**Product:** a Class II, type A2 biosafety cabinet, about 1.1 m wide, on its own stand

**Who needs it and why**
- Small clinical and teaching laboratories handling infectious samples.
- It must protect the user, sample and room, and let a seated user open or shut the front window with both hands full.

**Volume and cost**
- 1,000 a year
- Factory cost: 2,500 euros at most

**Size and mass**
- In use: at most 1,350 wide, 850 deep and 2,400 mm high
- Delivered items must pass a doorway 850 wide and 2,000 mm high
- At most 220 kg; rolls, then stands firm, and must not tip on a 10 degree slope

**Working space**
- Flat area at least 850 x 430 mm, 500 mm clear height, 600 to 800 mm above the floor
- Knee room: 900 mm wide and 400 mm deep, measured 550 mm above the floor
- Working opening at least 175 mm; loading opening at least 370 mm
- At least 750 lx on the work surface

**Air**
- Inflow at least 0.45 m/s; downflow 0.25 to 0.50 m/s
- H14 filtration of both supply and exhaust
- Filters changed from the front, with the cabinet against a wall

**Use and cleaning**
- Work surface carries 20 kg, and lifts out without tools at under 10 kg
- Holds and drains a 5 litre spill
- Wiped with 70% ethanol; room at 10 to 35 °C
- Ultraviolet disinfection between sessions, never with the front open

**Connections**
- 230 V through an IEC 60320 C14 inlet, 10 A
- Two sockets inside for laboratory equipment, at least 400 W together
- Site exhaust duct 220 mm; drain hose 13 mm

**Design reasoning**

**What the brief fixes**

The inflow and downflow set the blower and filters. The doorway splits the cabinet from its stand. The cost limit at 1,000 a year favours cut and folded sheet over dedicated press tools.

**Moving and containing the air**

1. **One blower feeds both filters.** I choose a 200 mm working opening. Across 1.03 m between the guides, 0.11 m³/s gives 0.11 / (1.03 x 0.20) = 0.53 m/s. Downflow takes 0.18 m³/s; over about 0.98 x 0.555 m at mid-height that is 0.33 m/s. The total is 0.29 m³/s, or 1,044 m³/h, so I buy a blower rated 1,200 m³/h at 500 Pa. Separate supply and exhaust blowers would make the split adjustable, but add a second motor and a second speed to keep in balance. A sliding damper does that job for one plate and two screws.

2. **Pressurised ducts sit inside a space under suction.** Air returns through the front grille and low slots in the chamber walls, then rises between chamber and casing. The blower draws from that space and fills a closed plenum. A leaking plenum joint therefore returns air to the blower. If the casing itself were the pressure duct, a leaking outer seam would blow unfiltered air into the room.

3. **The filters fit between the walls.** The supply filter is 915 x 457 x 69 mm and the exhaust filter 762 x 457 x 69 mm. The supply opening is 0.875 x 0.417 = 0.365 m², so the face speed is 0.18 / 0.365 = 0.49 m/s. At the filter's rating of 100 Pa at 0.45 m/s, that is about 110 Pa when clean. Spacers stop the clamps when each 6 mm foam gasket reaches 4 mm, a squeeze of 33%.

4. **Filters leave through the front.** Top loading would mean removing the site duct. A 1,008 x 603 mm front plate covers a passage 980 mm wide. It lies above the shut window and seals with 32 M4 screws.

**A washable chamber in a cheaper casing**

5. **Only the chamber is stainless.** Its liner and sump are 1.2 mm 304; the tray and grille are 1.5 mm. The casing is 1.2 mm DC01 steel, powder coated. Its walls, back and roof use about 3.9 m², or 3.9 x 1.2 x 7.85 = 37 kg, which would cost much more in stainless. Chamber and casing are finished separately, then riveted where they overlap, with 0.5 mm gaps elsewhere for sealant.

6. **Spills in the sump run to one drain.** The sump covers about 1.09 x 0.69 = 0.75 m², so 5 litres averages 7 mm deep. Its floor falls 6 mm to the rear. The drain flange sits in a 4 mm well, with its top 0.4 mm below the surrounding floor.

7. **The tray is ribbed underneath.** It is 976 x 500 mm and rests on two ledges 930 mm apart at their inner edges. A central 230 N load gives 230 x 0.93 / 4 = 53 N m. Counting only the two V ribs, with about 645 mm³ of section modulus, stress is 83 MPa, where 304 yields at about 205 MPa. The tray weighs about 7.6 kg.

**Opening the window without hands**

8. **A tubular motor lifts the pane on two belts.** The pane is two 3 mm glass plies on a 0.4 mm interlayer. Its glass weighs 1.052 x 0.69 x 15 kg/m² = 10.9 kg. A counterweight would add about 11 kg and still need a drive for hands-free use. With 120 N at the 28 mm belt radius, the motor needs 3.4 N m; it is rated 10 N m and has a brake and obstacle stop. Pedals control it.

9. **Three switches read the window:** shut, working height and too high. A striker on the shut pane presses the first, which permits the ultraviolet lamp. A missing pane cannot press it.

**Service, light and controls**

10. **A hinged front panel holds the controls, power supply and lamp ballast outside the airflow.** It opens about 60 degrees on two 300 N gas springs. When shut, their line passes the hinge by about 10 mm, so they hold it closed. Two LED tubes behind its lower face shine through the glass.

**A stand that comes apart**

11. **Stand and cabinet travel separately.** Welded side frames of 30 x 40 x 2 mm tube bolt to cross rails. The cabinet rests on the side frames, placed by four locating studs and held by two M10 screws. A fully welded stand would be a bulky frame to coat and ship. Levelling castors at the corners put the pads 640 mm apart front to back.

**How the pieces are made**

- Casing, chamber and brackets: laser cut or punched, folded and welded. No dedicated press dies are needed beyond a small forming tool for the drain well; folds need bend reliefs and holes clear of the bends.
- Stand: sawn and drilled tube, mitred at the frame corners.
- Drain coupling and belt-tube idler: turned.
- Window guides: sawn from hollow PVC profile; metal spacers stop the screws crushing it.
- Gaskets: die cut from foam or silicone.
- Bought: filters, blower, motor, lamps, gas springs, valve, castors, switches, buzzer and sockets.

**Order of assembly**

1. Weld and coat the stand frames; bolt them together and fit the castors.
2. Weld and passivate the chamber. Weld and coat the casing, lower it over the chamber, then rivet and seal.
3. Bolt the cabinet to the stand and fit the drain.
4. Fit the damper from below, hang the exhaust filter in its tray, insert the supply filter, then clamp the plenum and blower.
5. Fit the front plate, diffuser, sockets and ultraviolet lamp.
6. Fit the pane, guides, belt drive, side covers and switches.
7. Hang the wired panel, attach its gas springs, and put in grille and tray.
8. Set the blower and damper; test filters, airflow and earthing.

**Check against the brief**

- Size: met; 1,197 x 767 x 2,149 mm with castors swung outward and pads fully down, within 1,350 x 850 x 2,400.
- Doorway: met; the separate cabinet is about 720 deep and, without its drain fittings, 1,509 mm high, the stand lower; the door is 850 x 2,000.
- Mass: met, 190 kg of 220.
- Rolling and standing firm: met, with four swivelling castors rated 250 kg each and pads that screw down 10 mm below the wheels.
- 10 degree slope: to be tested. A centred mass 1.4 m up shifts 247 mm, inside the half-base of 320 mm on the pads, or 282 mm on wheels that trail inward.
- Working space: met; 970 x 477 mm behind the tray handles, 570 mm under the ultraviolet tube, 707 mm above the floor, against 850 x 430, 500 and 600 to 800.
- Knee room: met; 1,040 mm between legs and about 565 mm deep in front of the drain valve, with the sump underside at 647 mm; 900 x 400 at 550 is asked.
- Openings: met, 200 and 420 mm for at least 175 and 370, hands-free.
- Light: to be tested; estimated 1,200 lx, with the rear corners, farthest from the tubes, yet to be calculated.
- Inflow and downflow: to be tested; calculated 0.53 and 0.33 m/s. Whether they protect user, sample and room needs a containment test.
- H14 filtration: met by specification; installed leakage to be tested.
- Front filter change: met; the largest piece, the plenum with its blower, is about 955 x 380 mm, the way out 980 x 500 mm.
- Tray load and lifting: met by calculation, 23 kg in the centre and 7.6 kg to lift, for 20 and 10; a load on the front edge has still to be worked out.
- Spill: met in the sump; missed on the tray for small spills and the last film. A closed rim would hold back 0.97 m x 0.50 m x 10.5 mm = 5.1 litres, so its front has five drain notches, each 40 mm wide and cut down to the tray's floor. A large spill runs through them into the sump, but small ones and the last film stay on the level tray until wiped up. Its floor must be given a fall to the notches.
- Ethanol and temperature: materials chosen for them; to be tested.
- Ultraviolet safety: interlock provided; to be tested.
- Electrical supply: met; 1,100 W is 4.8 A of 10, including 500 W for the sockets, which need 400.
- Duct and drain hose: met, 220 and 13 mm.
- Cost: not costed; the 2,500 euros stay open until parts and labour are priced. Plain-steel casing, one blower and folded sheet work serve it.

**Weak spots, accepted or still to be mended**

- Air balance holds only at the 200 mm opening. At 420 mm inflow drops to 0.11 / (1.03 x 0.42) = 0.25 m/s, so the too-high switch sounds a buzzer on the control board, rated 90 dB at 10 cm. Whether it is heard well enough through the panel is to be tested. The buyer has yet to be asked if 0.45 m/s must hold while loading; that would take about 0.195 m³/s of exhaust.
- Filter service means undoing 32 cover screws and eight clamp screws, taking out the plenum with its blower, and holding slackened belts aside.
- The window needs power to move either way, so it cannot be shut in a power cut. The blower stops too, which exposes the user, so the need to protect them is then missed. The motor must be a type with a hand crank, usable with the panel shut. The room for its head, the crank's way in past the panel and the price have to be worked out.
- A film remains along the sump's rear fold and must be wiped up; to mend it, the fold itself has to slope to the drain, and the drain's well has to reach back to it.
- The stand's middle beam crosses the foot space, with its top 120 mm above the floor.

I have yet to put the crank motor into the model that follows, and I will not release it without one.

design.py (build123d, millimetres) builds the pieces and their assembly, and ends with product, the parts list, where each made piece names the folder of its shop programs. Its other words: bodies: what moves as one, the first standing still; joins: how the copies of a body hold; joints: a tree, each at 0 in the pose drawn; stops: copies that meet at the end of a range; loops: pins that close a linkage; couples: gears, screws, belts and cables; followers: pushed along until they touch; springs: their two ends; cables: drawn only; order: each copy with the way it comes from, and how far; show: about six seconds of the product at work; bends: pressed aside as the other moves; carries: the load of its use; yearly: how many are made in a year; spec: the ratings, loads, sizes and flows of such a product. Part 1 of 4:

FILE: design.py
from itertools import pairwise
from math import acos, atan, cos, degrees, dist, radians, sin, tan

from build123d import *


THIN, MEDIUM, THICK, PLATE = 1.2, 1.5, 2, 3  # sheet; folds have one thickness of inside radius, but for the liner's coves
CLEAR = {3: 3.4, 4: 4.5, 5: 5.5, 6: 6.6, 8: 10, 10: 11}  # clearance holes
CLINCH = {3: 4.2, 4: 5.4, 5: 6.4, 6: 8.7}  # holes for self-clinching nuts
SEAM = 0.2  # gap at corners, which are welded shut with their bend reliefs; the beads are left out
BOND = 0.5  # gap for sealant between the stainless chamber and the coated casing
ON = (Align.CENTER, Align.CENTER, Align.MIN)
UNDER = (Align.CENTER, Align.CENTER, Align.MAX)
SIDES = (-1, 1)

# Shell. FRONT is the sloping face: x across, y up the slope, z toward the user.
WIDTH, DEPTH, HEIGHT, BASE, SLOPE = 1100, 695, 1405, 630, 7
HALF, TOP, LEAN = WIDTH / 2, BASE + HEIGHT, tan(radians(SLOPE))
RISE = HEIGHT / cos(radians(SLOPE))
BODY = Pos(0, 0, BASE)
FRONT = Location((0, -DEPTH, BASE), (90 - SLOPE, 0, 0))
WALL, FOOT_W, REAR_FLANGE, HEADER, RIVET_HOLE = 60, 75, 25, 55, 4.1
RIB_W, RIB_H, BACK_RIB, BACK_RIB_X = 40, 20, 1200, 180  # stiffeners
TAP_HOLE, TAP_Y, TAP_Z = 20, (-322, -418), 860  # for gas and water taps

# Stand
TUBE_W, TUBE_H, TUBE_WALL, TUBE_R = 30, 40, 2, 3
STAND_DEPTH, STAND_LOW = 680, 80
LEG, LEG_X, SPAN = BASE - STAND_LOW, HALF - TUBE_W / 2, WIDTH - 2 * TUBE_W
RAILS = [(-TUBE_H / 2, 167), (-TUBE_H / 2, 530), (-STAND_DEPTH / 2, STAND_LOW + TUBE_H / 2)]
POST = RAILS[1][1] - RAILS[0][1] - TUBE_H
END_PLATE, ACCESS, RIVET_NUT_HOLE, VENT = 10, 20, 16, 4
BOLT_Y, LOCATOR_Y = -255, (-80, -600)
CASTOR_Y = (-TUBE_H / 2, TUBE_H / 2 - STAND_DEPTH)
CASTOR_H, WHEEL, TRAIL, PAD_LIFT, PAD_TRAVEL, CASTOR_TURNS = STAND_LOW - 2, 50, 38, 4, 14, (70, -55, 50, 180)

# Chamber
INSIDE, REAR, COVE = HALF - WALL, -95, 8
LEDGE_Z, RIM_Z, DECK_Z = 705, 717, 1395
SUMP_X, SUMP_LOW, SUMP_FALL = HALF - THIN - BOND - THICK, 17, 6  # it reaches under the side ducts and falls to the rear
LINER_FLANGE, LINER_FLANGE_L, LINER_LEG, LINER_ARCH = 25, 680, 60, 455
LEDGE_W, LEDGE_H, LEDGE_L, PIN_D, PIN_L = 25, 20, 588, 3, 10
SLOT_PITCH, SLOT_W, SLOT_H, SLOT_Z, REAR_SLOTS, SIDE_SLOTS, SIDE_SLOT_Y = 11, 5, 16, 753, 79, 33, -375
TRAY_W, TRAY_D, TRAY_GAP, TRAY_RIB, TRAY_RIB_W, TRAY_RIB_Y = 2 * INSIDE - 4, 500, 4, 900, 70, 90
TRAY_Y = REAR - COVE - TRAY_D / 2
NOTCH_W, NOTCH_PITCH, NOTCHES = 40, 180, 5  # drain notches in the tray's front rim
HANDLE_W, HANDLE_H, HANDLE_D, HANDLE_R, HANDLE_X, HANDLE_Y = 50, 22, 4, 8, 440, -585
GRILLE_W, GRILLE_D, GRILLE_H, GRILLE_SLOT, GRILLE_SLOTS = 2 * INSIDE - 8, 71, 25, 46, 83
SOCKET_Y, SOCKET_Z, SOCKET_HOLE, SOCKET_PITCH, LID_PIN = (-355, -453), 873, 41, 38, (0, 28, 15)
LID_SWING, LID_KNUCKLE = 100, 19.6
LID_WIRE, LID_COIL, LID_TURNS, LID_COIL_PITCH, LID_LEGS, LID_ARBOR, LID_SLOT = 1.2, 6.8, 9.85, 1.25, (14, 10), 5, 14  # torsion spring
UV_LENGTH, UV_Z, UV_OFF, UV_SCREW, UV_LEAD = 895, 1290, 35, 30, 8  # T8 tube, G13 caps
DIFFUSER_D, DIFFUSER_T, DIFFUSER_DROP, DIFFUSER_RIM = 494, 1, 30, 12
DIFFUSER_SLOT, DIFFUSER_GRID = (80, 6), (22, 90, 41, 5)
PIPE_D, PIPE_PITCH = 20.955, 1.814  # ISO 228 G1/2
DRAIN_L, DRAIN_BORE, DRAIN_FLANGE, DRAIN_HEAD, DRAIN_CHAMFER, DRAIN_NUT, DRAIN_AF = 26, 12.2, 30, 2, 1.2, 10, 27
DRAIN_AT, DRAIN_HOLE, DRAIN_KEY, WELL_D, WELL_H = (300, -65), 21.5, 12, 36, 4  # the flange lies sunk in a well
WASHER, WASHER_SET = 2, 1.6  # silicone drain gaskets, free and squeezed
DRAIN_GASKET, VALVE_GASKET = (21, 29), (13, 19)
BALL_D, BALL_BORE, SEAT_D, SEAT_T, SEAT_BACK, SEAT_SQUEEZE = 21, 13, 19, 3.5, 10, 0.05

# Air system: 0.18 m3/s down and 0.11 m3/s out, shared by the areas of the filters and set by the damper
SUPPLY, EXHAUST, FILTER_H, FILTER_RIM = (915, 457), (762, 457), 69, 20
GASKET, GASKET_SET = 6, 4  # foam, free and squeezed
PLENUM_H, EXHAUST_TRAY_H, HOOD_H, HOOD_BAY = 90, 60, 35, 40
GUARD_SLOT, GUARD_PITCH, GUARD_SLOTS = 7, 9, 22
BAR_L, BAR_FOOT, BAR_LEG, BAR_OUT, BAR_PITCH, KEYHOLE = 340, 40, 32, 9, 280, 14
STOP_W, STOP_H, STOP_L, STOP_GAP, SPACER = 12, 15, 40, 0.5, (8, 12)
RISER_W, RISER_H, RISER_X = 400, 180, -140
OUTLET, OUTLET_SCREWS, FAN_AT = (230, 120), (258, 110), (0, -90, 150)
COLLAR_D, COLLAR_H, COLLAR_X, EXHAUST_AT = 220, 70, -110, (-40, -260)
SLEEVE_L, SLEEVE_T, SLEEVE_SET, CLIP_PITCH = 60, 2, 1.7, 38
DAMPER_SIZE, DAMPER_X, DAMPER_PITCH, DAMPER_TRAVEL = (300, 290), 170, 260, [-50, 90]  # it covers two thirds to none of the collar
HOSE_D, HOSE_BORE, SENSOR_PORTS = 4, 2.5, 6.2  # polyurethane hose, tight on the sensors' ports of 3.13

# Sash; places are on FRONT
SILL, PAD, OPENING, FULL_OPENING = 88, 3, 200, 420
PANE_W, PANE_H, PANE_Z, PLY, INTERLAYER = 1052, 690, 14, 3, 0.4
PANE_T = 2 * PLY + INTERLAYER
PANE_LOW = SILL + PAD + OPENING
PANE_TOP = PANE_LOW + PANE_H
JAMB_W, GUIDE_W, GUIDE_H, GUIDE_WALL, GUIDE_SLOT, GUIDE_PLAY, GUIDE_L = 34, 31, 23, 2.5, 11.5, 0.5, 1198
JAMB_X, JAMB_Z = HALF - JAMB_W, GUIDE_H + THIN
JAMB_SCREW_X, JAMB_SCREW_Y, JAMB_SPACER = 535, (48, 800, GUIDE_L - 48), (5, 8)
COVER_W, COVER_TOP, COVER_RIM, COVER_GASKET, COVER_SET, GASKET_HOLE = 1008, 1388, 14, 3, 2, 8
COVER_PITCH, COVER_ROW, COVER_COLUMN = (95, 105), 11, 5  # screws round the front plate, on soft closed-cell foam
COVER_LOW, HATCH_SILL = PANE_TOP - OPENING + 4, (18, 32)  # the front plate lies wholly above the shut sash
WIPER_Y, WIPER_TIP, WIPER_PRESS, BUFFER_X, BUFFER_Z, BUFFER_H = 730, -10, 1, 520, 14.5, 10
BELT_X, BELT_W, BUCKLE_W, BUCKLE_H, BUCKLE_PITCH, BUCKLE_DOWN, BUCKLE_EYE, PANE_HOLE = 380, 25, 70, 60, 40, 25, 36, 12
BUCKLE_PAD, BUCKLE_SET = 1, 0.8  # silicone, free and squeezed
DRUM_Y, DRUM_Z, DRUM_D, DRUM_WALL, DRUM_L, COIL_D = 1330, 45, 50, 1.5, 983, 56
MOTOR_L, MOTOR_STUB, DRIVE_SCREW_X = 470, 10, (-19, 481)
IDLER_IN, IDLER_COLLAR, IDLER_NECK, IDLER_NECK_D, JOURNAL, JOURNAL_L = 20, 3, 15.5, 18, 12, 15
BRACKET_X, BRACKET_LOW, BRACKET_L, BRACKET_H = 510, 1275, 110, 72
STRUT_TOP, STRUT_FOOT, STRUT_L, STRUT_RISE = (1290, 45), (980, 70), 385, 11
SWITCH_X, SWITCH_Z, SWITCH_HOLES, SWITCH_T, SWITCH_SETTING = 517.5, 38, (22.2, 10.3), 10.3, 10  # V3 pattern
LEVER_PIN, LEVER_L, LEVER_FREE, LEVER_PRESSED = (-11.5, 9), 50, 15, 10
INTERLOCK_X, INTERLOCK_STEP, STRIKER_ARM, STRIKER_LIP = -508, 13, 90, (24, 28)

# Operating panel. FASCIA is its upright blue face, measured from its top edge.
PANEL_BACK, PANEL_FACE, PANEL_LOW, PANEL_FLANGE, FASCIA_H, LIP = 25, 92, 872, 30, 214, 23
HINGE_X, HINGE_L, HINGE_W, HINGE_T, HINGE_KNUCKLE, HINGE_HOLES = 480, 80, 48, 2, 7, (56, 26)
HINGE_BAR = (22, 25)
OVERLAY, OVERLAY_Y, OVERLAY_T = (116, 122), -118, 0.3
SCREEN, SCREEN_AT, EYE_D, EYE_CAP, EYE_AT = (76, 55), (-6, -96), 13, 16, (47, -79)
WINDOW = (SCREEN[0] + 5.5, SCREEN[1] + 5.5)
KEY, KEY_T, KEY_HOLE, KEY_PITCH, KEYS_AT, KEY_TRAVEL = 15, 0.2, 11, (25, 22), (-6, -154), 0.25
LOCK_AT, LOCK_HOLE, CATCH_Y, CATCH_X, CATCH_GAP, KEEPER_HOLE = (505, -102), 22.3, -181, 526, 3.5, 8
BOARD_T, BOARD_LIFT, BOARD_HOLE = 1.6, 8, 4.3
CONTROL, CONTROL_Y = (160, 126), -111
CONTROL_HOLES = [(x, y) for x in (-72, 72) for y in (-55, 55)] + [(-KEYS_AT[0], KEYS_AT[1] - CONTROL_Y)]
CONTROL_PLUGS = {"ribbon": (-40, 52), "sash": (0, 54), "pedal": (30, 54), "speed": (52, 54), "supply": (-60, 15), "exhaust": (-60, -10)}
POWER, POWER_HOLES = (240, 120), [(x, y) for x in (-112, 112) for y in (-52, 52)] + [(-4, -52), (-4, 39)]
POWER_PLUGS = {name: (26 * k - 88, 50) for k, name in enumerate(["mains", "supply", "sockets", "blower", "light", "uv"])}
POWER_PLUGS |= {"motor": (78, 50), "12v": (-85, -50), "ribbon": (35, -50), "shut": (80, -50)}
PLUG_PITCH = 7.62
BUZZER_AT = (40, -20)  # on the back of the control board
LAMP_L, LAMP_Y, LAMP_CLIP_X, LAMP_OFF, LAMP_AIM, LAMP_SEATS = 900, -168, 300, 18, 40, (15, 35)  # they shine over the fascia's lip at the tray
ADAPTER, BALLAST, LINE_FILTER = (98, 32, 22), (150, 40, 28), (85, 40, 30)
GEAR_PLATE, GEAR_T = (560, 150), 1
LEAD_X, LEAD_Y, CLIP_EYE, CLIP_BORE = 430, 1255, (0, 0, 12), 14
INLET_CUT = (27.5, 32)  # IEC 60320 C14 with fuse
PEDAL_W, PEDAL_L, PEDAL_H, PEDAL_X, PEDAL_PIN, PEDAL_SWING = 48, 124, 35, 29, (0, 52, 24), 4
PEDAL_CEILING, PEDAL_HOOK, PEDAL_HOOK_Z = PEDAL_H - 8, (20, 9, 2), 13
PEDAL_WIRE, PEDAL_SPRING_D, PEDAL_SPRING_FREE, PEDAL_SPRING_L, PEDAL_SPRING_Y = 1.2, 12, 25, 20, -20


def above(spot, height):
    return spot * Pos(0, 0, height)


def behind(spot, depth):
    return spot * Location((0, 0, -depth), (180, 0, 0))


def grid(spot, x, y, nx=2, ny=2):
    return [spot * Pos(x * (i - (nx - 1) / 2), y * (j - (ny - 1) / 2)) for i in range(nx) for j in range(ny)]


def facing(side, x, y, z):
    """A place whose z points to the left (-1) or right (1), with y up."""
    return Plane((x, y, z), (0, side, 0), (side, 0, 0)).location


def at(place, *point):
    return list((place * Pos(*point)).position)


def way(place, *direction):
    return list((place * Pos(*direction)).position - place.position)


# Places of the pieces
WALLS = {side: Pos(side * HALF, 0, BASE) for side in SIDES}
SUMP_FRONT = (SUMP_LOW + SUMP_FALL) * LEAN + THIN / cos(radians(SLOPE)) - DEPTH
FLOOR = BODY * Location((0, -2 * THIN, SUMP_LOW), (degrees(atan(SUMP_FALL / (SUMP_FRONT + 2 * THIN))), 0, 0))  # underside of the sump
LINER, TRAY = Pos(0, REAR, LEDGE_Z), Pos(0, TRAY_Y, LEDGE_Z)
LEDGES = [Location((side * INSIDE, REAR - LEDGE_L / 2, LEDGE_Z), (180, 0, 90 + 90 * side)) for side in SIDES]
TRAY_PINS = grid(TRAY, 2 * INSIDE - LEDGE_W, TRAY_D + TRAY_GAP)
GRILLE = Pos(0, TRAY_Y - (TRAY_D + GRILLE_D) / 2 - TRAY_GAP, RIM_Z)
DECK, ROOF = Pos(0, -335, DECK_Z), Location((*EXHAUST_AT, TOP - 2 * THIN), (180, 0, 0))
DECK_EDGE = Pos(0, (DECK_Z - BASE) * LEAN - DEPTH, DECK_Z)
DIFFUSER = Pos(0, REAR - 5 - DIFFUSER_D / 2, DECK_Z - DIFFUSER_DROP - DIFFUSER_T)
STACK = FILTER_H + 2 * GASKET_SET
PLENUM, EXHAUST_TRAY, HOOD = above(DECK, STACK + PLENUM_H), above(ROOF, STACK + EXHAUST_TRAY_H), behind(ROOF, THIN + HOOD_H)
FILTER_STOPS = [DECK * Rot(0, 0, 90 * k) * Pos(SUPPLY[k % 2] / 2 + STOP_GAP) for k in range(4)]
TRAY_STOPS = [above(ROOF, STACK + THIN + MEDIUM) * Rot(0, 0, turn) * Location((EXHAUST[1] / 2 + 2 * MEDIUM, 0, 0), (0, 180, 0)) for turn in (90, -90)]
TRAY_STOPS += [above(ROOF, STACK + THIN) * Rot(0, 0, turn) * behind(Pos(EXHAUST[0] / 2 + STOP_GAP), 0) for turn in (180, 0)]
BARS = [seat * Rot(0, 0, turn) * Pos(size[0] / 2 - FILTER_RIM) for seat, size in ((DECK, SUPPLY), (ROOF, EXHAUST)) for turn in (180, 0)]
BAR_HOLES = grid(Pos(FILTER_RIM + BAR_OUT), 0, BAR_PITCH, 1, 2)
RISER = PLENUM * Pos(RISER_X)
BLOWER = RISER * facing(1, RISER_W / 2, 0, RISER_H / 2) * Rot(0, 0, 180)
COLLAR = HOOD * Pos(COLLAR_X - EXHAUST_AT[0])
DAMPER = COLLAR * Pos(DAMPER_X, 0, -2 * THIN)
SPIGOTS = [Pos(RISER_X, EXHAUST_AT[1], RISER.position.Z + RISER_H), EXHAUST_TRAY * Pos(RISER_X - EXHAUST_AT[0])]
SLEEVE = Pos((SPIGOTS[0].position + SPIGOTS[1].position) / 2)
COVER_H = COVER_TOP - COVER_LOW
COVER = FRONT * Pos(0, COVER_LOW + COVER_H / 2, COVER_SET)
PANE = FRONT * Pos(0, PANE_LOW + PANE_H / 2, PANE_Z)
PANE_HOLES = [(side * BELT_X + k * BUCKLE_PITCH / 2, PANE_H / 2 - BUCKLE_DOWN) for side in SIDES for k in SIDES]
BUCKLES = [FRONT * Pos(side * BELT_X, PANE_TOP - BUCKLE_DOWN, PANE_Z + PANE_T / 2) for side in SIDES]
GUIDES = [FRONT * Location((side * JAMB_X, GUIDE_L / 2), 90 - 90 * side) for side in SIDES]
JAMBS = {side: FRONT * Pos(side * HALF) for side in SIDES}
BRACKETS = {side: FRONT * Pos(side * BRACKET_X, BRACKET_LOW + BRACKET_L / 2) for side in SIDES}
DRUM = FRONT * Location((0, DRUM_Y, DRUM_Z), (0, 90, 0))
PANEL = FRONT * Pos(0, (PANEL_LOW + RISE) / 2, PANEL_FACE)
FASCIA = Location(at(FRONT, 0, PANEL_LOW, PANEL_FACE), (90, 0, 0))
PANEL_TOP = FRONT * Location((0, RISE, PANEL_BACK - 0.5), (-90, 0, 0))  # on the hinge line
IN_PANEL, IN_FASCIA = (place * Location((0, 0, -THIN), (0, 180, 0)) for place in (PANEL, FASCIA))
HINGES = grid(PANEL_TOP, 2 * HINGE_X, 0, 2, 1)
INLET, PEDAL_SOCKET = PANEL_TOP * Pos(420, -42), PANEL_TOP * Pos(-475, -36)
CONTROL_BOARD, POWER_BOARD = IN_FASCIA * Pos(0, CONTROL_Y, BOARD_LIFT), IN_PANEL * Pos(-120, -130, BOARD_LIFT)
GEAR_AT, ADAPTER_AT, BALLAST_AT = IN_PANEL * Pos(-80, -130), IN_PANEL * Location((-330, -130, GEAR_T), 90), IN_PANEL * Pos(110, -100, GEAR_T)
LINE_FILTER_AT = IN_PANEL * Location((-278, -130, GEAR_T), 90)
LAMP_SHELF = IN_FASCIA * Location((0, LAMP_Y, 0), (90 - LAMP_AIM, 0, 0)) * Pos(0, 0, THIN)  # z along the beam
LOCK, KEYS = FASCIA * Pos(*LOCK_AT), grid(FASCIA * Pos(*KEYS_AT), *KEY_PITCH, 4, 2)
CATCH_H = (PANEL_FACE - JAMB_Z + CATCH_Y * sin(radians(SLOPE)) - THIN * cos(radians(SLOPE))) / (1 + cos(radians(SLOPE)))
CATCHES = [facing(side, *at(FASCIA, side * CATCH_X, CATCH_Y, -THIN - CATCH_H)) for side in SIDES]
KEEPERS = [Location(spot.position, (90 - SLOPE, 0, 90 - 90 * side)) * Pos(-2 * THICK - CATCH_GAP, 0, -CATCH_H) for side, spot in zip(SIDES, CATCHES)]
CATCH_LUGS = [Location(spot.position, (-90, 0, 90 - 90 * side)) * Pos(-THICK, 0, -CATCH_H) for side, spot in zip(SIDES, CATCHES)]
SOCKETS = [facing(-1, INSIDE, y, SOCKET_Z) for y in SOCKET_Y]
LID_COIL_L = LID_TURNS * LID_COIL_PITCH
LID_SPRING = Pos(LID_PIN) * Plane((-LID_COIL_L / 2, 0, 0), (0, -1, 0), (1, 0, 0)).location  # in a socket
LID_LEG_ROOTS = [Location((LID_COIL / 2, 0, 0), (-90, 0, 0)), Rot(0, 0, -360 * LID_TURNS) * Location((LID_COIL / 2, 0, LID_COIL_L), (90, 0, 0))]  # on the spring, z along each leg
UV_HOLDERS = [Location((side * (UV_LENGTH / 2 + 6), REAR, UV_Z), (90, 0, 90 - 90 * side)) for side in SIDES]
WELL = FLOOR * Pos(*DRAIN_AT)
DRAIN = above(WELL, THIN + WASHER_SET - WELL_H)
VALVE = DRAIN * Plane((0, 0, -DRAIN_L - WASHER_SET - 14.5), (0, 0, -1), (0, -1, 0)).location
CASTORS = [Location((side * LEG_X, y), CASTOR_TURNS[side + 1 + k]) for side in SIDES for k, y in enumerate(CASTOR_Y)]
FOOT_SWITCH = Location((-271, -547), 9)
PEDAL_SPRINGS = grid(FOOT_SWITCH * Pos(0, PEDAL_SPRING_Y, PEDAL_CEILING - PEDAL_SPRING_L), 2 * PEDAL_X, 0, 2, 1)
STRUT_SHUT = dist(STRUT_TOP, STRUT_FOOT)
STRUTS = [FRONT * Plane((side * (BRACKET_X + PLATE), *STRUT_TOP), Vector(0, *STRUT_FOOT) - Vector(0, *STRUT_TOP), (side, 0, 0)).location for side in SIDES]
SWITCH_PLACES = [(1, PANE_TOP - 35), (-1, PANE_TOP - 25)]  # at working height, too high
LEVER_TILTS = (LEVER_FREE, 10.1, 12.8)  # the interlock's is pressed only by the shut sash; the upper two ride on the edge of the pane
LEVER_TOP = LEVER_PIN[1] + LEVER_L * sin(radians(LEVER_PRESSED)) + 0.3
INTERLOCK = FRONT * Pos(INTERLOCK_X, PANE_TOP - OPENING - BUCKLE_DOWN + BUCKLE_H / 4 - THICK - LEVER_TOP, JAMB_Z + INTERLOCK_STEP)
SWITCHES = [above(INTERLOCK, SWITCH_T / 2)] + [FRONT * Plane((side * (SWITCH_X - SWITCH_T / 2), y, SWITCH_Z), (0, 1, 0), (-1, 0, 0)).location for side, y in SWITCH_PLACES]

# Places of the fasteners: on the face that takes them, z toward the head
RAIL_ENDS = [facing(side, side * SPAN / 2, y, z) for side in SIDES for y, z in RAILS]
BODY_BOLTS = [behind(Pos(side * LEG_X, BOLT_Y, BASE), 0) for side in SIDES]
LOCATORS = [Pos(side * LEG_X, y, BASE) for side in SIDES for y in LOCATOR_Y]
TAPS = [facing(side, x, y, TAP_Z) for side, x in ((-1, -HALF), (1, -INSIDE)) for y in TAP_Y]
CLAMP_SCREWS = grid(DECK, SUPPLY[0] + 2 * BAR_OUT, BAR_PITCH) + grid(ROOF, EXHAUST[0] + 2 * BAR_OUT, BAR_PITCH)
HANGERS = grid(behind(DECK, 0), SUPPLY[0] + 20, 400)
ROW_SCREWS = grid(above(COVER, -COVER_SET), COVER_PITCH[0], COVER_H - COVER_RIM, COVER_ROW, 2)
COLUMN_SCREWS = grid(above(COVER, -COVER_SET), COVER_W - COVER_RIM, COVER_PITCH[1], 2, COVER_COLUMN)
COVER_SCREWS = ROW_SCREWS + COLUMN_SCREWS
GLANDS = grid(FRONT * Pos(120, LEAD_Y, COVER_SET + MEDIUM), 40, 0, 9, 1)  # two UV leads, four pressure hoses, speed, blower, sockets
FRONT_RIVETS = grid(FRONT * Pos(0, 715), 2 * INSIDE + LINER_FLANGE, 70)
REAR_RIVETS = grid(Location((0, -THIN, LEDGE_Z), (-90, 0, 0)), 250, 0, 5, 1)
DAMPER_SCREWS = grid(above(DAMPER, THIN), 0, DAMPER_PITCH, 1, 2)
NIPPLES = [PLENUM * Pos(110, -190), EXHAUST_TRAY * Pos(60, 180), DECK * Pos(478, -235), ROOF * Pos(300, -238)]  # before the two filters, then after them
CAPSULES = [nipple * Location((90, 0), -90) for nipple in NIPPLES[:2]]
JAMB_SCREWS = [FRONT * Pos(side * JAMB_SCREW_X, y) for side in SIDES for y in JAMB_SCREW_Y]
BUFFERS = [FRONT * Location((side * BUFFER_X, PANE_TOP + FULL_OPENING - OPENING + BUFFER_H, BUFFER_Z), (90, 0, 0)) for side in SIDES]
BRACKET_SCREWS = [spot for side in SIDES for spot in grid(BRACKETS[side] * Pos(side * 22, 10), 0, 60, 1, 2)]
DRIVE_SCREWS = [above(DRUM, x) * Rot(0, turn, 0) * Pos(0, 0, DRUM_D / 2) for turn in (-90, 90) for x in DRIVE_SCREW_X]
SWITCH_SCREWS = [INTERLOCK * Pos(k * SWITCH_HOLES[0] / 2, -k * SWITCH_HOLES[1] / 2) for k in SIDES]
SWITCH_SCREWS += [FRONT * Location((side * SWITCH_X, y + k * SWITCH_HOLES[0] / 2, SWITCH_Z + k * SWITCH_HOLES[1] / 2), (0, -90 * side, 0)) for side, y in SWITCH_PLACES for k in SIDES]
HINGE_SCREWS = [spot for k in (1, -1) for hinge in HINGES for spot in grid(hinge * Pos(0, k * HINGE_HOLES[1] / 2), HINGE_HOLES[0], 0, 2, 1)]
FASCIA_SCREWS = grid(FRONT * Location((0, PANEL_LOW, PANEL_FACE - 19), (-90, 0, 0)), 300, 0, 4, 1)
SOCKET_SCREWS = [spot for socket in SOCKETS for spot in grid(socket, SOCKET_PITCH, SOCKET_PITCH)]
UV_SCREWS = [spot for holder in UV_HOLDERS for spot in grid(holder, 0, 2 * UV_SCREW, 1, 2)]
BOARD_STUDS = [board * Pos(x, y, -BOARD_LIFT) for board, spots in ((CONTROL_BOARD, CONTROL_HOLES), (POWER_BOARD, POWER_HOLES)) for x, y in spots]
GEAR = [(ADAPTER_AT, ADAPTER), (BALLAST_AT, BALLAST), (LINE_FILTER_AT, LINE_FILTER)]
GEAR_STUDS = [spot for place, size in GEAR for spot in grid(above(place, -GEAR_T), size[0] - 10, 0, 2, 1)]
CLIP_STUDS = [LAMP_SHELF * Pos(side * LAMP_CLIP_X, y) for y in LAMP_SEATS for side in SIDES]
PANEL_CLIPS = [FRONT * Location((x + 20, LEAD_Y, PANEL_FACE - THIN), (0, 180, 90)) for x in [gland.position.X for gland in GLANDS] + [-LEAD_X, LEAD_X]]
PANEL_CLIPS += [FRONT * Location((INLET.position.X, DRUM_Y - 42, PANEL_FACE - THIN), (0, 180, 0))]
PLATE_CLIPS = {side: FRONT * Location((side * (LEAD_X + 30), LEAD_Y, COVER_SET + MEDIUM), 90) for side in SIDES}
EARTH_STUDS = grid(IN_PANEL * Pos(-390, 10), 0, -30, 1, 4) + [IN_FASCIA * Pos(-400, -60), FRONT * Location((530, 1261), 180)]  # one wire each
CLINCHED = [  # thread, sheet, its thickness, places
    (3, "Liner-1", THIN, SOCKET_SCREWS + UV_SCREWS),
    (4, "Hatch sill-1", THICK, ROW_SCREWS[::2]), (4, "Back and roof-1", THIN, ROW_SCREWS[1::2]),
    (4, "Left wall-1", THIN, COLUMN_SCREWS[:COVER_COLUMN] + JAMB_SCREWS[1:3]), (4, "Right wall-1", THIN, COLUMN_SCREWS[COVER_COLUMN:] + JAMB_SCREWS[4:]),
    (4, "Sump-1", 2 * THIN, JAMB_SCREWS[::3]), (4, "Buffer lug-1", THICK, BUFFERS[:1]), (4, "Buffer lug-2", THICK, BUFFERS[1:]),
    (4, "Hinge rail-1", THICK, HINGE_SCREWS[:4]), (4, "Hinge bar-1", THIN + THICK, HINGE_SCREWS[4:]), (4, "Fascia-1", THIN, FASCIA_SCREWS),
    (4, "Catch lug-1", THICK, CATCHES[:1]), (4, "Catch lug-2", THICK, CATCHES[1:]), (4, "Damper-1", THIN, DAMPER_SCREWS),
    (5, "Plenum-1", THIN, NIPPLES[:1]), (5, "Exhaust tray-1", THIN, NIPPLES[1:2]), (5, "Filter deck-1", THICK, NIPPLES[2:3]), (5, "Back and roof-1", THIN, NIPPLES[3:]),
    (6, "Filter deck-1", THICK, CLAMP_SCREWS[:4]), (6, "Roof bar-1", THIN + PLATE, CLAMP_SCREWS[4:6]), (6, "Roof bar-2", THIN + PLATE, CLAMP_SCREWS[6:]),
    (6, "Left wall-1", THIN, BRACKET_SCREWS[:2]), (6, "Right wall-1", THIN, BRACKET_SCREWS[2:]),
    (6, "Riser-1", MEDIUM, grid(BLOWER, *OUTLET_SCREWS))]
CLINCH_NUTS = {d: [(sheet, behind(spot, t)) for m, sheet, t, spots in CLINCHED if m == d for spot in spots] for d in CLINCH}


# Sheet-metal features

def section(t, *corners, radius=None):
    """Section of a folded strip, from the corners of its outer face, anticlockwise."""
    outer = [Vector(corner) for corner in corners]
    left = [(b - a).normalized().rotate(Axis.Z, 90) for a, b in pairwise(outer)]
    inner = [p + (u + v) * t / (1 + u.dot(v)) for p, u, v in zip(outer, left[:1] + left, left + left[-1:])]
    with BuildSketch() as strip:
        with BuildLine():
            for points, face in ((outer, 1), (inner, -1)):
                here = points[0]
                for corner, u, v in zip(points[1:], left, left[1:]):
                    turn = 1 if u.cross(v).Z > 0 else -1
                    r = turn * ((radius or t) + t / 2) + face * t / 2
                    centre = corner + (u + v) * r / (1 + u.dot(v))
                    if here != centre - u * r:
                        Line(here, centre - u * r)
                    here = RadiusArc(centre - u * r, centre - v * r, -r) @ 1
                Line(here, points[-1])
            for end in (0, -1):
                Line(outer[end], inner[end])
        make_face()
    return strip.sketch


def wall(length, angle=90, lip=0):
    return length, radians(angle), lip


def oblong(x, y):
    return [(-x / 2, -y / 2), (x / 2, -y / 2), (x / 2, y / 2), (-x / 2, y / 2)]


def pan(t, outline, walls):
    """A floor on z = 0 with a wall folded up from each edge; the corners are relieved and close for welding."""
    corners = [Vector(corner) for corner in outline]
    along = [(b - a).normalized() for a, b in pairwise(corners + corners[:1])]
    out = [u.rotate(Axis.Z, -90) for u in along]
    setback = [2 * t * tan(angle / 2) for _, angle, _ in walls]
    floor = [corners[k] + (along[k] * setback[k - 1] - along[k - 1] * setback[k]) / along[k - 1].cross(along[k]).Z for k in range(4)]
    inner = [Plane(corners[k], z_dir=Vector(0, 0, cos(a)) - out[k] * sin(a)).offset(t + SEAM) for k, (_, a, _) in enumerate(walls)]
    with BuildPart() as folded:
        with BuildSketch():
            Polygon(*floor, align=None)
        extrude(amount=t)
        for k, (length, angle, lip) in enumerate(walls):
            if not length:
                continue
            span, up = (floor[k - 3] - floor[k]).length, Vector(cos(angle), sin(angle))
            plane = Plane((floor[k] + floor[k - 3]) / 2 + out[k] * setback[k], out[k], -along[k])
            top = [(0, length - t), (lip, length - t)] if lip else [up * length]
            with BuildPart():
                with BuildSketch(plane):
                    add(section(t, (-setback[k], 0), (0, 0), *top))
                extrude(amount=span / 2, both=True)
                with BuildSketch(plane), Locations(Location(up * (setback[k] + t), degrees(angle))):  # above the relief it runs on to its neighbours
                    Rectangle(length - setback[k] - (3 * t if lip else t), t, align=Align.MIN)
                extrude(amount=span / 2 + length, both=True)
                split(bisect_by=inner[k - 1] if walls[k - 1][0] else Plane(floor[k], z_dir=along[k]))
                split(bisect_by=inner[k - 3] if walls[k - 3][0] else Plane(floor[k - 3], z_dir=-along[k]))
            if lip:  # the long lips fill the corners
                with BuildSketch(plane), Locations((t, length - t)):
                    Rectangle(lip - t, t, align=Align.MIN)
                extrude(amount=span / 2 + 2 * t + (t - SEAM if k % 2 else lip), both=True)
    return folded.part


def lid(t, size, walls):
    """An oblong pan with its outer face on z = 0 and its walls down."""
    return pan(t, oblong(*size), walls).mirror(Plane.XY)


def angle_bar(t, foot, leg, length):
    """A folded angle along y: its foot lies on z = 0 toward +x, its leg stands on x = 0."""
    with BuildPart() as bar:
        with BuildSketch(Plane.XZ):
            add(section(t, (0, leg), (0, 0), (foot, 0)))
        extrude(amount=length / 2, both=True)
    return bar.part


def pierce(place, spots, d, depth=4):
    """Holes in the piece being built, which stands at place."""
    with Locations(*[place.inverse() * spot for spot in spots]):
        Cylinder(d / 2, 2 * depth, mode=Mode.SUBTRACT)


def lug(height, edge, hole):
    """A short angle with a hole at that height in its leg."""
    with BuildPart() as part:
        add(angle_bar(THICK, 18, height + edge, 24))
        pierce(Pos(), [facing(1, 0, 0, height)], hole)
    return part.part


def slab(x, y, radius, t):
    with BuildPart() as part:
        with BuildSketch():
            RectangleRounded(x, y, radius)
        extrude(amount=t)
    return part.part


def window(place, spots, x, y, radius=5):
    with Locations(*[place.inverse() * above(spot, -4) for spot in spots]):
        add(slab(x, y, radius, 8), mode=Mode.SUBTRACT)


def clear_side_flanges(place, gap=0):
    with Locations(*[place.inverse() * FRONT * Pos(side * HALF, RISE / 2, gap) for side in SIDES]):
        Box(2 * (WALL + gap), 2 * RISE, 6 + gap, align=UNDER, mode=Mode.SUBTRACT)


def inset(size, rim):
    return size[0] - 2 * rim, size[1] - 2 * rim


# Stand. Holes of a tube: place, drilling direction, diameter, depth.

def bolt_holes(side, z):
    return [((side * TUBE_W / 2, 0, z), (-side, 0, 0), ACCESS, 10), ((-side * TUBE_W / 2, 0, z), (side, 0, 0), CLEAR[10], 8)]


REAR_LEG_HOLES = {side: [hole for _, z in RAILS[:2] for hole in bolt_holes(side, z - STAND_LOW - LEG / 2)] for side in SIDES}
TOP_RAIL_HOLES = [((0, k * TUBE_H / 2, -BOLT_Y - STAND_DEPTH / 2), (0, -k, 0), d, 10) for k, d in ((1, CLEAR[10]), (-1, ACCESS))]
FOOT_RAIL_HOLES = bolt_holes(-1, 0) + [((0, TUBE_H / 2, y + STAND_DEPTH / 2), (0, -1, 0), RIVET_NUT_HOLE, 8) for y in CASTOR_Y]
POST_HOLES = [((0, TUBE_W / 2, 0), (0, -1, 0), VENT, 5)]  # vent


def tube(length, holes=(), mitred=False, height=TUBE_H):
    with BuildPart() as part:
        with BuildSketch():
            RectangleRounded(TUBE_W, height, TUBE_R)
            RectangleRounded(*inset((TUBE_W, height), TUBE_WALL), TUBE_R - TUBE_WALL, mode=Mode.SUBTRACT)
        extrude(amount=length / 2, both=True)
        for end in SIDES if mitred else ():
            split(bisect_by=Plane((0, height / 2, end * length / 2), z_dir=(0, 1, -end)))
        for spot, along, d, depth in holes:
            with Locations(Plane(spot, z_dir=along)):
                Cylinder(d / 2, depth, align=ON, mode=Mode.SUBTRACT)
    return part.part


def make_front_leg():
    return tube(LEG, mitred=True)


def make_left_rear_leg():
    return tube(LEG, REAR_LEG_HOLES[-1], mitred=True)


def make_right_rear_leg():
    return tube(LEG, REAR_LEG_HOLES[1], mitred=True)


def make_top_rail():
    return tube(STAND_DEPTH, TOP_RAIL_HOLES, mitred=True)


def make_foot_rail():
    return tube(STAND_DEPTH, FOOT_RAIL_HOLES, mitred=True)


def make_cross_rail():
    return tube(SPAN)


def make_post():
    return tube(POST, POST_HOLES, height=TUBE_W)


def make_end_plate():
    with BuildPart() as part:
        add(slab(*inset((TUBE_W, TUBE_H), TUBE_WALL + 0.1), 2, END_PLATE))
        Hole(10 / 2)  # M10
    return part.part


# Casing of coated steel, and the stainless chamber that it is lowered over

def side_wall(side):
    outline = [(-DEPTH, 0), (0, 0), (0, HEIGHT), (HEIGHT * LEAN - DEPTH, HEIGHT)]
    with BuildPart() as part:
        add(Plane.YZ * pan(THIN, outline, [wall(0, 0), wall(REAR_FLANGE), wall(WALL), wall(WALL)]))
        if side > 0:
            mirror(about=Plane.YZ, mode=Mode.REPLACE)
        pierce(WALLS[side], COVER_SCREWS + JAMB_SCREWS, CLINCH[4])
        pierce(WALLS[side], FRONT_RIVETS, RIVET_HOLE)
        pierce(WALLS[side], BRACKET_SCREWS, CLINCH[6])
        pierce(WALLS[side], TAPS, TAP_HOLE)
    return part.part


def make_left_wall():
    return side_wall(-1)


def make_right_wall():
    return side_wall(1)


def wall_foot(side):
    """A channel under the sump, whose tall leg closes the sump's end. Its holes lie outside the air path."""
    x, height = SUMP_X + THICK, RIM_Z - BASE
    with BuildPart() as part:
        with BuildSketch(Plane.XZ.offset(2 * THIN + BOND)):
            add(section(THICK, (x - FOOT_W, height), (x - FOOT_W, 0), (x, 0), (x, height)))
        extrude(amount=DEPTH, dir=(0, -1, 0))
        split(bisect_by=Plane(BODY.inverse() * behind(FRONT, THIN + BOND)))
        with Locations(BODY.inverse() * FLOOR):
            Box(2 * INSIDE, 2 * DEPTH, height, align=ON, mode=Mode.SUBTRACT)
        if side < 0:
            mirror(about=Plane.YZ, mode=Mode.REPLACE)
        pierce(BODY, BODY_BOLTS, CLEAR[10])
        pierce(BODY, LOCATORS, CLEAR[8])
    return part.part


def make_left_wall_foot():
    return wall_foot(-1)


def make_right_wall_foot():
    return wall_foot(1)


def header(z):
    """Corners of a flange that hangs on the sloping face from the height z over the stand."""
    return [(h * LEAN - DEPTH, h) for h in (z, z - HEADER * cos(radians(SLOPE)))]


def make_back_and_roof():
    with BuildPart() as part:
        with BuildSketch(Plane.YZ):
            add(section(THIN, (-THIN, PLATE), (-THIN, HEIGHT - THIN), *header(HEIGHT - THIN)))
        extrude(amount=HALF - 2 * THIN, both=True)
        clear_side_flanges(BODY)
        window(BODY, [ROOF], *inset(EXHAUST, FILTER_RIM + 2 * THIN))
        pierce(BODY, COVER_SCREWS, CLINCH[4])
        pierce(BODY, CLAMP_SCREWS, CLEAR[6])
        pierce(BODY, NIPPLES, CLINCH[5])
        pierce(BODY, REAR_RIVETS, RIVET_HOLE)
    return part.part


def make_back_stiffener():
    with BuildPart() as part:
        with BuildSketch(Plane.YZ):
            add(section(THIN, (-RIB_W / 2, RIB_H), (-RIB_W / 2, 0), (RIB_W / 2, 0), (RIB_W / 2, RIB_H)))
        extrude(amount=BACK_RIB / 2, both=True)
    return part.part


def make_tray_stiffener():  # a shallow V, which rides over the grille as the tray is drawn
    edge = THIN * cos(atan(2 * RIB_H / TRAY_RIB_W))
    with BuildPart() as part:
        with BuildSketch(Plane.YZ):
            add(section(THIN, (TRAY_RIB_W / 2, edge), (0, edge + RIB_H), (-TRAY_RIB_W / 2, edge)))
        extrude(amount=TRAY_RIB / 2, both=True)
    return part.part


def trough():
    lip = at(BODY.inverse() * FRONT, 0, SILL, -THIN)[1:]
    with BuildPart() as part:
        with BuildSketch(Plane.YZ):
            add(section(THIN, lip, (SUMP_FRONT, SUMP_LOW + SUMP_FALL), (-2 * THIN, SUMP_LOW), (-2 * THIN, RIM_Z - BASE)))
        extrude(amount=SUMP_X, both=True)
        pierce(BODY, JAMB_SCREWS, CLINCH[4])
        pierce(BODY, REAR_RIVETS, RIVET_HOLE)
    return part.part


def make_sump():
    with BuildPart() as part:
        add(trough())
        for lift, mode in ((0, Mode.ADD), (THIN, Mode.SUBTRACT)):
            with Locations(BODY.inverse() * above(WELL, lift)):
                Cone(WELL_D / 2, WELL_D / 2 + WELL_H, WELL_H, align=UNDER, mode=mode)
        pierce(BODY, [DRAIN], DRAIN_HOLE)
    return part.part


def make_liner():
    x, slots, front = INSIDE + THIN, SLOT_Z - LEDGE_Z, LINER.inverse() * FRONT
    with BuildPart() as part:
        with BuildSketch(Plane.XY.offset(BASE - LEDGE_Z)):
            add(section(THIN, (x, -DEPTH), (x, THIN), (-x, THIN), (-x, -DEPTH), radius=COVE))
        extrude(amount=DECK_Z - THICK - BASE, dir=(0, 0, 1))
        split(bisect_by=Plane(behind(front, 4 * THIN)))
        split(bisect_by=Plane(LINER.inverse() * above(FLOOR, THIN)))
        for side in SIDES:  # flanges behind those of the casing
            add(front * Plane((side * INSIDE, SILL + LINER_FLANGE_L / 2, -THIN), (side, 0, 0), (0, 0, -1)).location * angle_bar(THIN, LINER_FLANGE, 5 * THIN, LINER_FLANGE_L))
        Box(WIDTH, 2 * (COVE + 2), HEIGHT, align=UNDER, mode=Mode.SUBTRACT)  # it stands on four legs, so that all ducts drain and can be wiped
        with Locations((0, -LINER_LEG - COVE - LINER_ARCH / 2, -LEDGE_H - 3)):
            Box(WIDTH, LINER_ARCH, HEIGHT, align=UNDER, mode=Mode.SUBTRACT)
        for plane, middle, count in ((Plane.XZ, 0, REAR_SLOTS), (Plane.YZ, SIDE_SLOT_Y - REAR, SIDE_SLOTS)):  # return air
            with BuildSketch(plane):
                with Locations((middle, slots)), GridLocations(SLOT_PITCH, 0, count, 1):
                    SlotOverall(SLOT_H, SLOT_W, rotation=90)
            extrude(amount=HALF, both=True, mode=Mode.SUBTRACT)
        pierce(LINER, SOCKETS, SOCKET_HOLE)
        pierce(LINER, SOCKET_SCREWS + UV_SCREWS, CLINCH[3])
        pierce(LINER, UV_HOLDERS, UV_LEAD)
        pierce(LINER, TAPS, TAP_HOLE)
        pierce(LINER, FRONT_RIVETS, RIVET_HOLE)
    return part.part


def make_ledge():
    return angle_bar(MEDIUM, LEDGE_W, LEDGE_H, LEDGE_L)


def make_filter_deck():
    z, rear = DECK_Z - BASE, REAR + THIN + THICK + 2
    with BuildPart() as part:
        with BuildSketch(Plane.YZ):
            with Locations((-DECK.position.Y, -z)):
                add(section(THICK, (rear, z - REAR_FLANGE), (rear, z), *header(z)))
        extrude(amount=INSIDE + 20, both=True)
        clear_side_flanges(DECK, BOND)
        window(DECK, [DECK], *inset(SUPPLY, FILTER_RIM))
        pierce(DECK, CLAMP_SCREWS, CLINCH[6])
        pierce(DECK, NIPPLES, CLINCH[5])
        pierce(DECK, HANGERS, 7.1)
    return part.part


def make_hatch_sill():  # it stands on the deck and takes the lowest screws of the front plate
    foot, height = HATCH_SILL
    with BuildPart() as part:
        with BuildSketch(Plane.YZ):
            add(section(THICK, (height * LEAN, height), (0, 0), (foot, 0)))
        extrude(amount=INSIDE - BOND, both=True)
        pierce(DECK_EDGE, COVER_SCREWS, CLINCH[4])
    return part.part


def make_apron():
    with BuildPart() as part:
        with BuildSketch(Plane.YZ):
            add(section(THIN, (SILL, -THIN), (SILL, JAMB_Z), (0, JAMB_Z), (0, -THIN - BOND)))
        extrude(amount=JAMB_X - 1, both=True)
        clear_side_flanges(FRONT, BOND)
    return part.part


def make_work_tray():
    with BuildPart() as part:
        add(pan(MEDIUM, oblong(TRAY_W, TRAY_D), 4 * [wall(RIM_Z - LEDGE_Z)]))
        with Locations(*grid(Pos(0, -TRAY_D / 2), NOTCH_PITCH, 0, NOTCHES, 1)):  # they cut through the fold, so that no lip holds a spill back
            Box(NOTCH_W, 5 * MEDIUM, 4 * (RIM_Z - LEDGE_Z), mode=Mode.SUBTRACT)
    return part.part


def make_tray_handle():
    with BuildPart() as part:
        with BuildLine(Plane.XZ):
            FilletPolyline((-HANDLE_W / 2, 0), (-HANDLE_W / 2, HANDLE_H), (HANDLE_W / 2, HANDLE_H), (HANDLE_W / 2, 0), radius=HANDLE_R)
        with BuildSketch(), Locations((-HANDLE_W / 2, 0)):
            Circle(HANDLE_D / 2)
        sweep()
    return part.part


def make_intake_grille():
    with BuildPart() as part:
        with BuildSketch(Plane.YZ):
            add(section(MEDIUM, (GRILLE_D / 2, -GRILLE_H), (GRILLE_D / 2, 0), (-GRILLE_D / 2, 0), (-GRILLE_D / 2, -GRILLE_H)))
        extrude(amount=GRILLE_W / 2, both=True)
        with Locations(*grid(Pos(0, 0, LEDGE_Z - RIM_Z), GRILLE_W, 0, 2, 1)):  # steps that sit on the ledges
            Box(2 * LEDGE_W + 2, 2 * GRILLE_D, GRILLE_H, align=UNDER, mode=Mode.SUBTRACT)
        with BuildSketch(), GridLocations(SLOT_PITCH, 0, GRILLE_SLOTS, 1):
            SlotOverall(GRILLE_SLOT, SLOT_W, rotation=90)
        extrude(amount=-MEDIUM, mode=Mode.SUBTRACT)
    return part.part


def make_diffuser():
    y = DIFFUSER_D / 2
    with BuildPart() as part:
        with BuildSketch(Plane.YZ):
            add(section(DIFFUSER_T, (-y, DIFFUSER_RIM), (-y, 0), (y, 0), (y, DIFFUSER_RIM)))
        extrude(amount=TRAY_W / 2, both=True)
        with BuildSketch(), GridLocations(*DIFFUSER_GRID):
            SlotOverall(*DIFFUSER_SLOT, rotation=90)
        extrude(amount=DIFFUSER_T, mode=Mode.SUBTRACT)
        pierce(DIFFUSER, [above(spot, DIFFUSER_DROP) for spot in HANGERS], CLEAR[4])
    return part.part


def make_drain_coupling():
    with BuildPart() as part:
        Cylinder(DRAIN_FLANGE / 2, DRAIN_HEAD, align=ON)
        Cylinder(PIPE_D / 2, DRAIN_L, align=UNDER)  # G1/2
        chamfer(part.edges().group_by(Axis.Z)[0], DRAIN_CHAMFER)
        Hole(DRAIN_BORE / 2)
        with BuildSketch():  # a hexagon key holds it while nut and valve are tightened
            RegularPolygon(DRAIN_KEY / 2, 6, major_radius=False)
        extrude(amount=DRAIN_L, both=True, mode=Mode.SUBTRACT)
    return part.part


def make_drain_nut():  # G1/2
    return nut(PIPE_D, DRAIN_AF, DRAIN_NUT)


def make_drain_gasket():
    return ring(*DRAIN_GASKET, WASHER)


def make_valve_gasket():
    return ring(*VALVE_GASKET, WASHER)


# Air system

def frame(size, rim, t):
    with BuildPart() as part:
        with BuildSketch():
            RectangleRounded(*size, 2)
            RectangleRounded(*inset(size, rim), 2, mode=Mode.SUBTRACT)
        extrude(amount=t)
    return part.part


def make_supply_gasket():
    return frame(SUPPLY, FILTER_RIM, GASKET)


def make_exhaust_gasket():
    return frame(EXHAUST, FILTER_RIM, GASKET)


def filter_pan(place, size, height):
    with BuildPart() as part:
        add(lid(THIN, inset(size, FILTER_RIM), 4 * [wall(height, lip=FILTER_RIM)]))
        pierce(place, NIPPLES, CLINCH[5])
    return part.part


def make_plenum():
    with BuildPart() as part:
        add(filter_pan(PLENUM, SUPPLY, PLENUM_H))
        window(PLENUM, [RISER], *inset((RISER_W, RISER_W), FILTER_RIM))
    return part.part


def make_exhaust_tray():
    with BuildPart() as part:
        add(filter_pan(EXHAUST_TRAY, EXHAUST, EXHAUST_TRAY_H))
        pierce(EXHAUST_TRAY, SPIGOTS, COLLAR_D - 2 * THIN)
    return part.part


def make_press_bar():  # by its keyholes the exhaust tray hangs on screws that are started first
    with BuildPart() as part:
        add(angle_bar(PLATE, BAR_FOOT, BAR_LEG, BAR_L))
        with BuildSketch(), Locations(*BAR_HOLES):
            Rectangle(CLEAR[6], 2 * KEYHOLE)
            with GridLocations(0, 2 * KEYHOLE, 1, 2):
                Circle(CLEAR[10] / 2)
        extrude(amount=PLATE, mode=Mode.SUBTRACT)
    return part.part


def make_roof_bar():  # it takes the pull of the exhaust filter's screws
    with BuildPart() as part:
        add(angle_bar(PLATE, BAR_FOOT, BAR_LEG, BAR_L))
        pierce(Pos(), BAR_HOLES, CLINCH[6])
    return part.part


def make_filter_spacer():  # it sets the squeeze of the gaskets
    return ring(*SPACER, STACK + THIN)


def make_filter_stop():
    return angle_bar(MEDIUM, STOP_W, STOP_H, STOP_L)


def make_tray_stop():  # it keeps the exhaust filter on its tray
    return make_filter_stop()


def make_riser():
    x = RISER_W / 2
    with BuildPart() as part:
        with BuildSketch(Plane.XZ):
            add(section(MEDIUM, (x, 0), (x, RISER_H), (-x, RISER_H), (-x, 0)))
        extrude(amount=x, both=True)
        pierce(RISER, SPIGOTS, COLLAR_D - 2 * THIN)
        window(RISER, [BLOWER], *OUTLET)
        pierce(RISER, grid(BLOWER, *OUTLET_SCREWS), CLINCH[6])
    return part.part


def make_riser_cheek():
    return slab(RISER_W, RISER_H, 1, THIN)

def make_exhaust_hood():
    (shut, wide), (width, depth) = DAMPER_TRAVEL, inset(EXHAUST, FILTER_RIM)
    with BuildPart() as part:
        with Locations((0, HOOD_BAY / 2)):  # it reaches back over a pressure tap in the roof
            add(lid(THIN, (width, depth + HOOD_BAY), 4 * [wall(HOOD_H)]))
        with BuildSketch():  # slots under the collar guard the filter
            for k in range(GUARD_SLOTS):
                x = GUARD_PITCH * (k - (GUARD_SLOTS - 1) / 2)
                length = round(((COLLAR_D / 2 - 4) ** 2 - x ** 2) ** 0.5) - 2
                with Locations((COLLAR_X - EXHAUST_AT[0] + x, 0)), GridLocations(0, length + 4, 1, 2):
                    SlotOverall(length, GUARD_SLOT, rotation=90)
        extrude(amount=-THIN, mode=Mode.SUBTRACT)
        with BuildSketch(), Locations((COLLAR_X - EXHAUST_AT[0] + DAMPER_X + (shut + wide) / 2, 0)), GridLocations(0, DAMPER_PITCH, 1, 2):
            SlotOverall(wide - shut + 4, CLEAR[4])
        extrude(amount=-THIN, mode=Mode.SUBTRACT)
    return part.part


def make_damper():
    with BuildPart() as part:
        add(slab(*DAMPER_SIZE, 5, THIN))
        pierce(DAMPER, DAMPER_SCREWS, CLINCH[4])
    return part.part


def make_exhaust_collar():  # two more inside take the duct sleeve
    return ring(COLLAR_D - 2 * THIN, COLLAR_D, COLLAR_H)


def make_front_plate():
    with BuildPart() as part:
        add(slab(COVER_W, COVER_H, 2, MEDIUM))
        pierce(COVER, COVER_SCREWS, CLEAR[4])
        pierce(COVER, GLANDS, 12.2)
    return part.part


def make_front_gasket():
    with BuildPart() as part:
        add(frame((COVER_W, COVER_H), COVER_RIM, COVER_GASKET))
        pierce(COVER, COVER_SCREWS, GASKET_HOLE, depth=6)
    return part.part


# Sash

def pane(t):
    with BuildPart() as part:
        add(slab(PANE_W, PANE_H, 2, t))
        with Locations(*PANE_HOLES):
            Hole(PANE_HOLE / 2)
    return part.part


def make_sash():
    return pane(PLY)


def make_sash_interlayer():
    return pane(INTERLAYER)


GUIDE_OUTLINE = [(0, 0), (GUIDE_W, 0), (GUIDE_W, GUIDE_H), (0, GUIDE_H), (0, PANE_Z + PANE_T + GUIDE_PLAY),
                 (GUIDE_SLOT, PANE_Z + PANE_T + GUIDE_PLAY), (GUIDE_SLOT, PANE_Z - 0.2), (0, PANE_Z - 0.2)]
GUIDE_HOLLOWS = [[(x0, GUIDE_WALL), (x1, GUIDE_WALL), (x1, z), (x0, z)] for x0, x1, z in
                 ((GUIDE_WALL, GUIDE_SLOT, PANE_Z - GUIDE_WALL), (GUIDE_SLOT + GUIDE_WALL, GUIDE_W - GUIDE_WALL, GUIDE_H - GUIDE_WALL))]
GUIDE_HOLES = [(JAMB_SCREW_X - JAMB_X, side * (y - GUIDE_L / 2), GUIDE_H) for side in SIDES for y in JAMB_SCREW_Y[:2]]  # it fits either side
GUIDE_BORE = JAMB_SPACER[1] + 0.2


def make_sash_guide():
    with BuildPart() as part:
        with BuildSketch(Plane.XZ):
            Polygon(*GUIDE_OUTLINE, align=None)
            for hollow in GUIDE_HOLLOWS:
                Polygon(*hollow, align=None, mode=Mode.SUBTRACT)
        extrude(amount=GUIDE_L / 2, both=True)
        with Locations(*GUIDE_HOLES):
            Hole(GUIDE_BORE / 2)
    return part.part


def make_jamb_spacer():  # it keeps the screw from crushing the hollow guide
    return ring(*JAMB_SPACER, GUIDE_H)


def jamb(side):
    length = RISE - THICK - 0.5
    with BuildPart() as part:
        add(Plane((0, length / 2, JAMB_Z), (-side, 0, 0), (0, 0, -1)) * angle_bar(THIN, JAMB_W, JAMB_Z, length))
        pierce(JAMBS[side], [above(spot, JAMB_Z) for spot in JAMB_SCREWS], CLEAR[4])
        with Locations((-side * (JAMB_W / 2 + 2), PANE_LOW, JAMB_Z)):  # tick at the working height of the sash, cut through so that the powder leaves it open
            Box(JAMB_W - 12, 2, 2 * THIN, mode=Mode.SUBTRACT)
    return part.part


def make_left_jamb():
    return jamb(-1)


def make_right_jamb():
    return jamb(1)


def make_buckle():
    with BuildPart() as part:
        with BuildSketch():
            with Locations((0, BUCKLE_H / 4)):
                RectangleRounded(BUCKLE_W, BUCKLE_H, 5)
            with Locations((0, BUCKLE_EYE)):
                SlotOverall(BELT_W + 5, 4, mode=Mode.SUBTRACT)
            with GridLocations(BUCKLE_PITCH, 0, 2, 1):
                Circle(CLEAR[5] / 2, mode=Mode.SUBTRACT)
        extrude(amount=THICK)
    return part.part


def make_striker():  # the left front buckle, with an arm whose lip presses the interlock when the sash is shut
    width, height = STRIKER_LIP
    with BuildPart() as part:
        add(make_buckle())
        with Locations((-STRIKER_ARM - width / 2, -BUCKLE_H / 4)):
            Box(STRIKER_ARM + (width - BUCKLE_W) / 2 + 5, BUCKLE_H / 2 - 3 * THICK, THICK, align=Align.MIN)
        with Locations(Location((-STRIKER_ARM, BUCKLE_H / 4), -90)):
            add(angle_bar(THICK, BUCKLE_H / 2, height, width))
    return part.part


def make_buckle_pad():
    with BuildPart() as part:
        add(slab(BUCKLE_W, BUCKLE_H / 2, 5, BUCKLE_PAD))
        with GridLocations(BUCKLE_PITCH, 0, 2, 1):
            Hole(10.2 / 2)
    return part.part
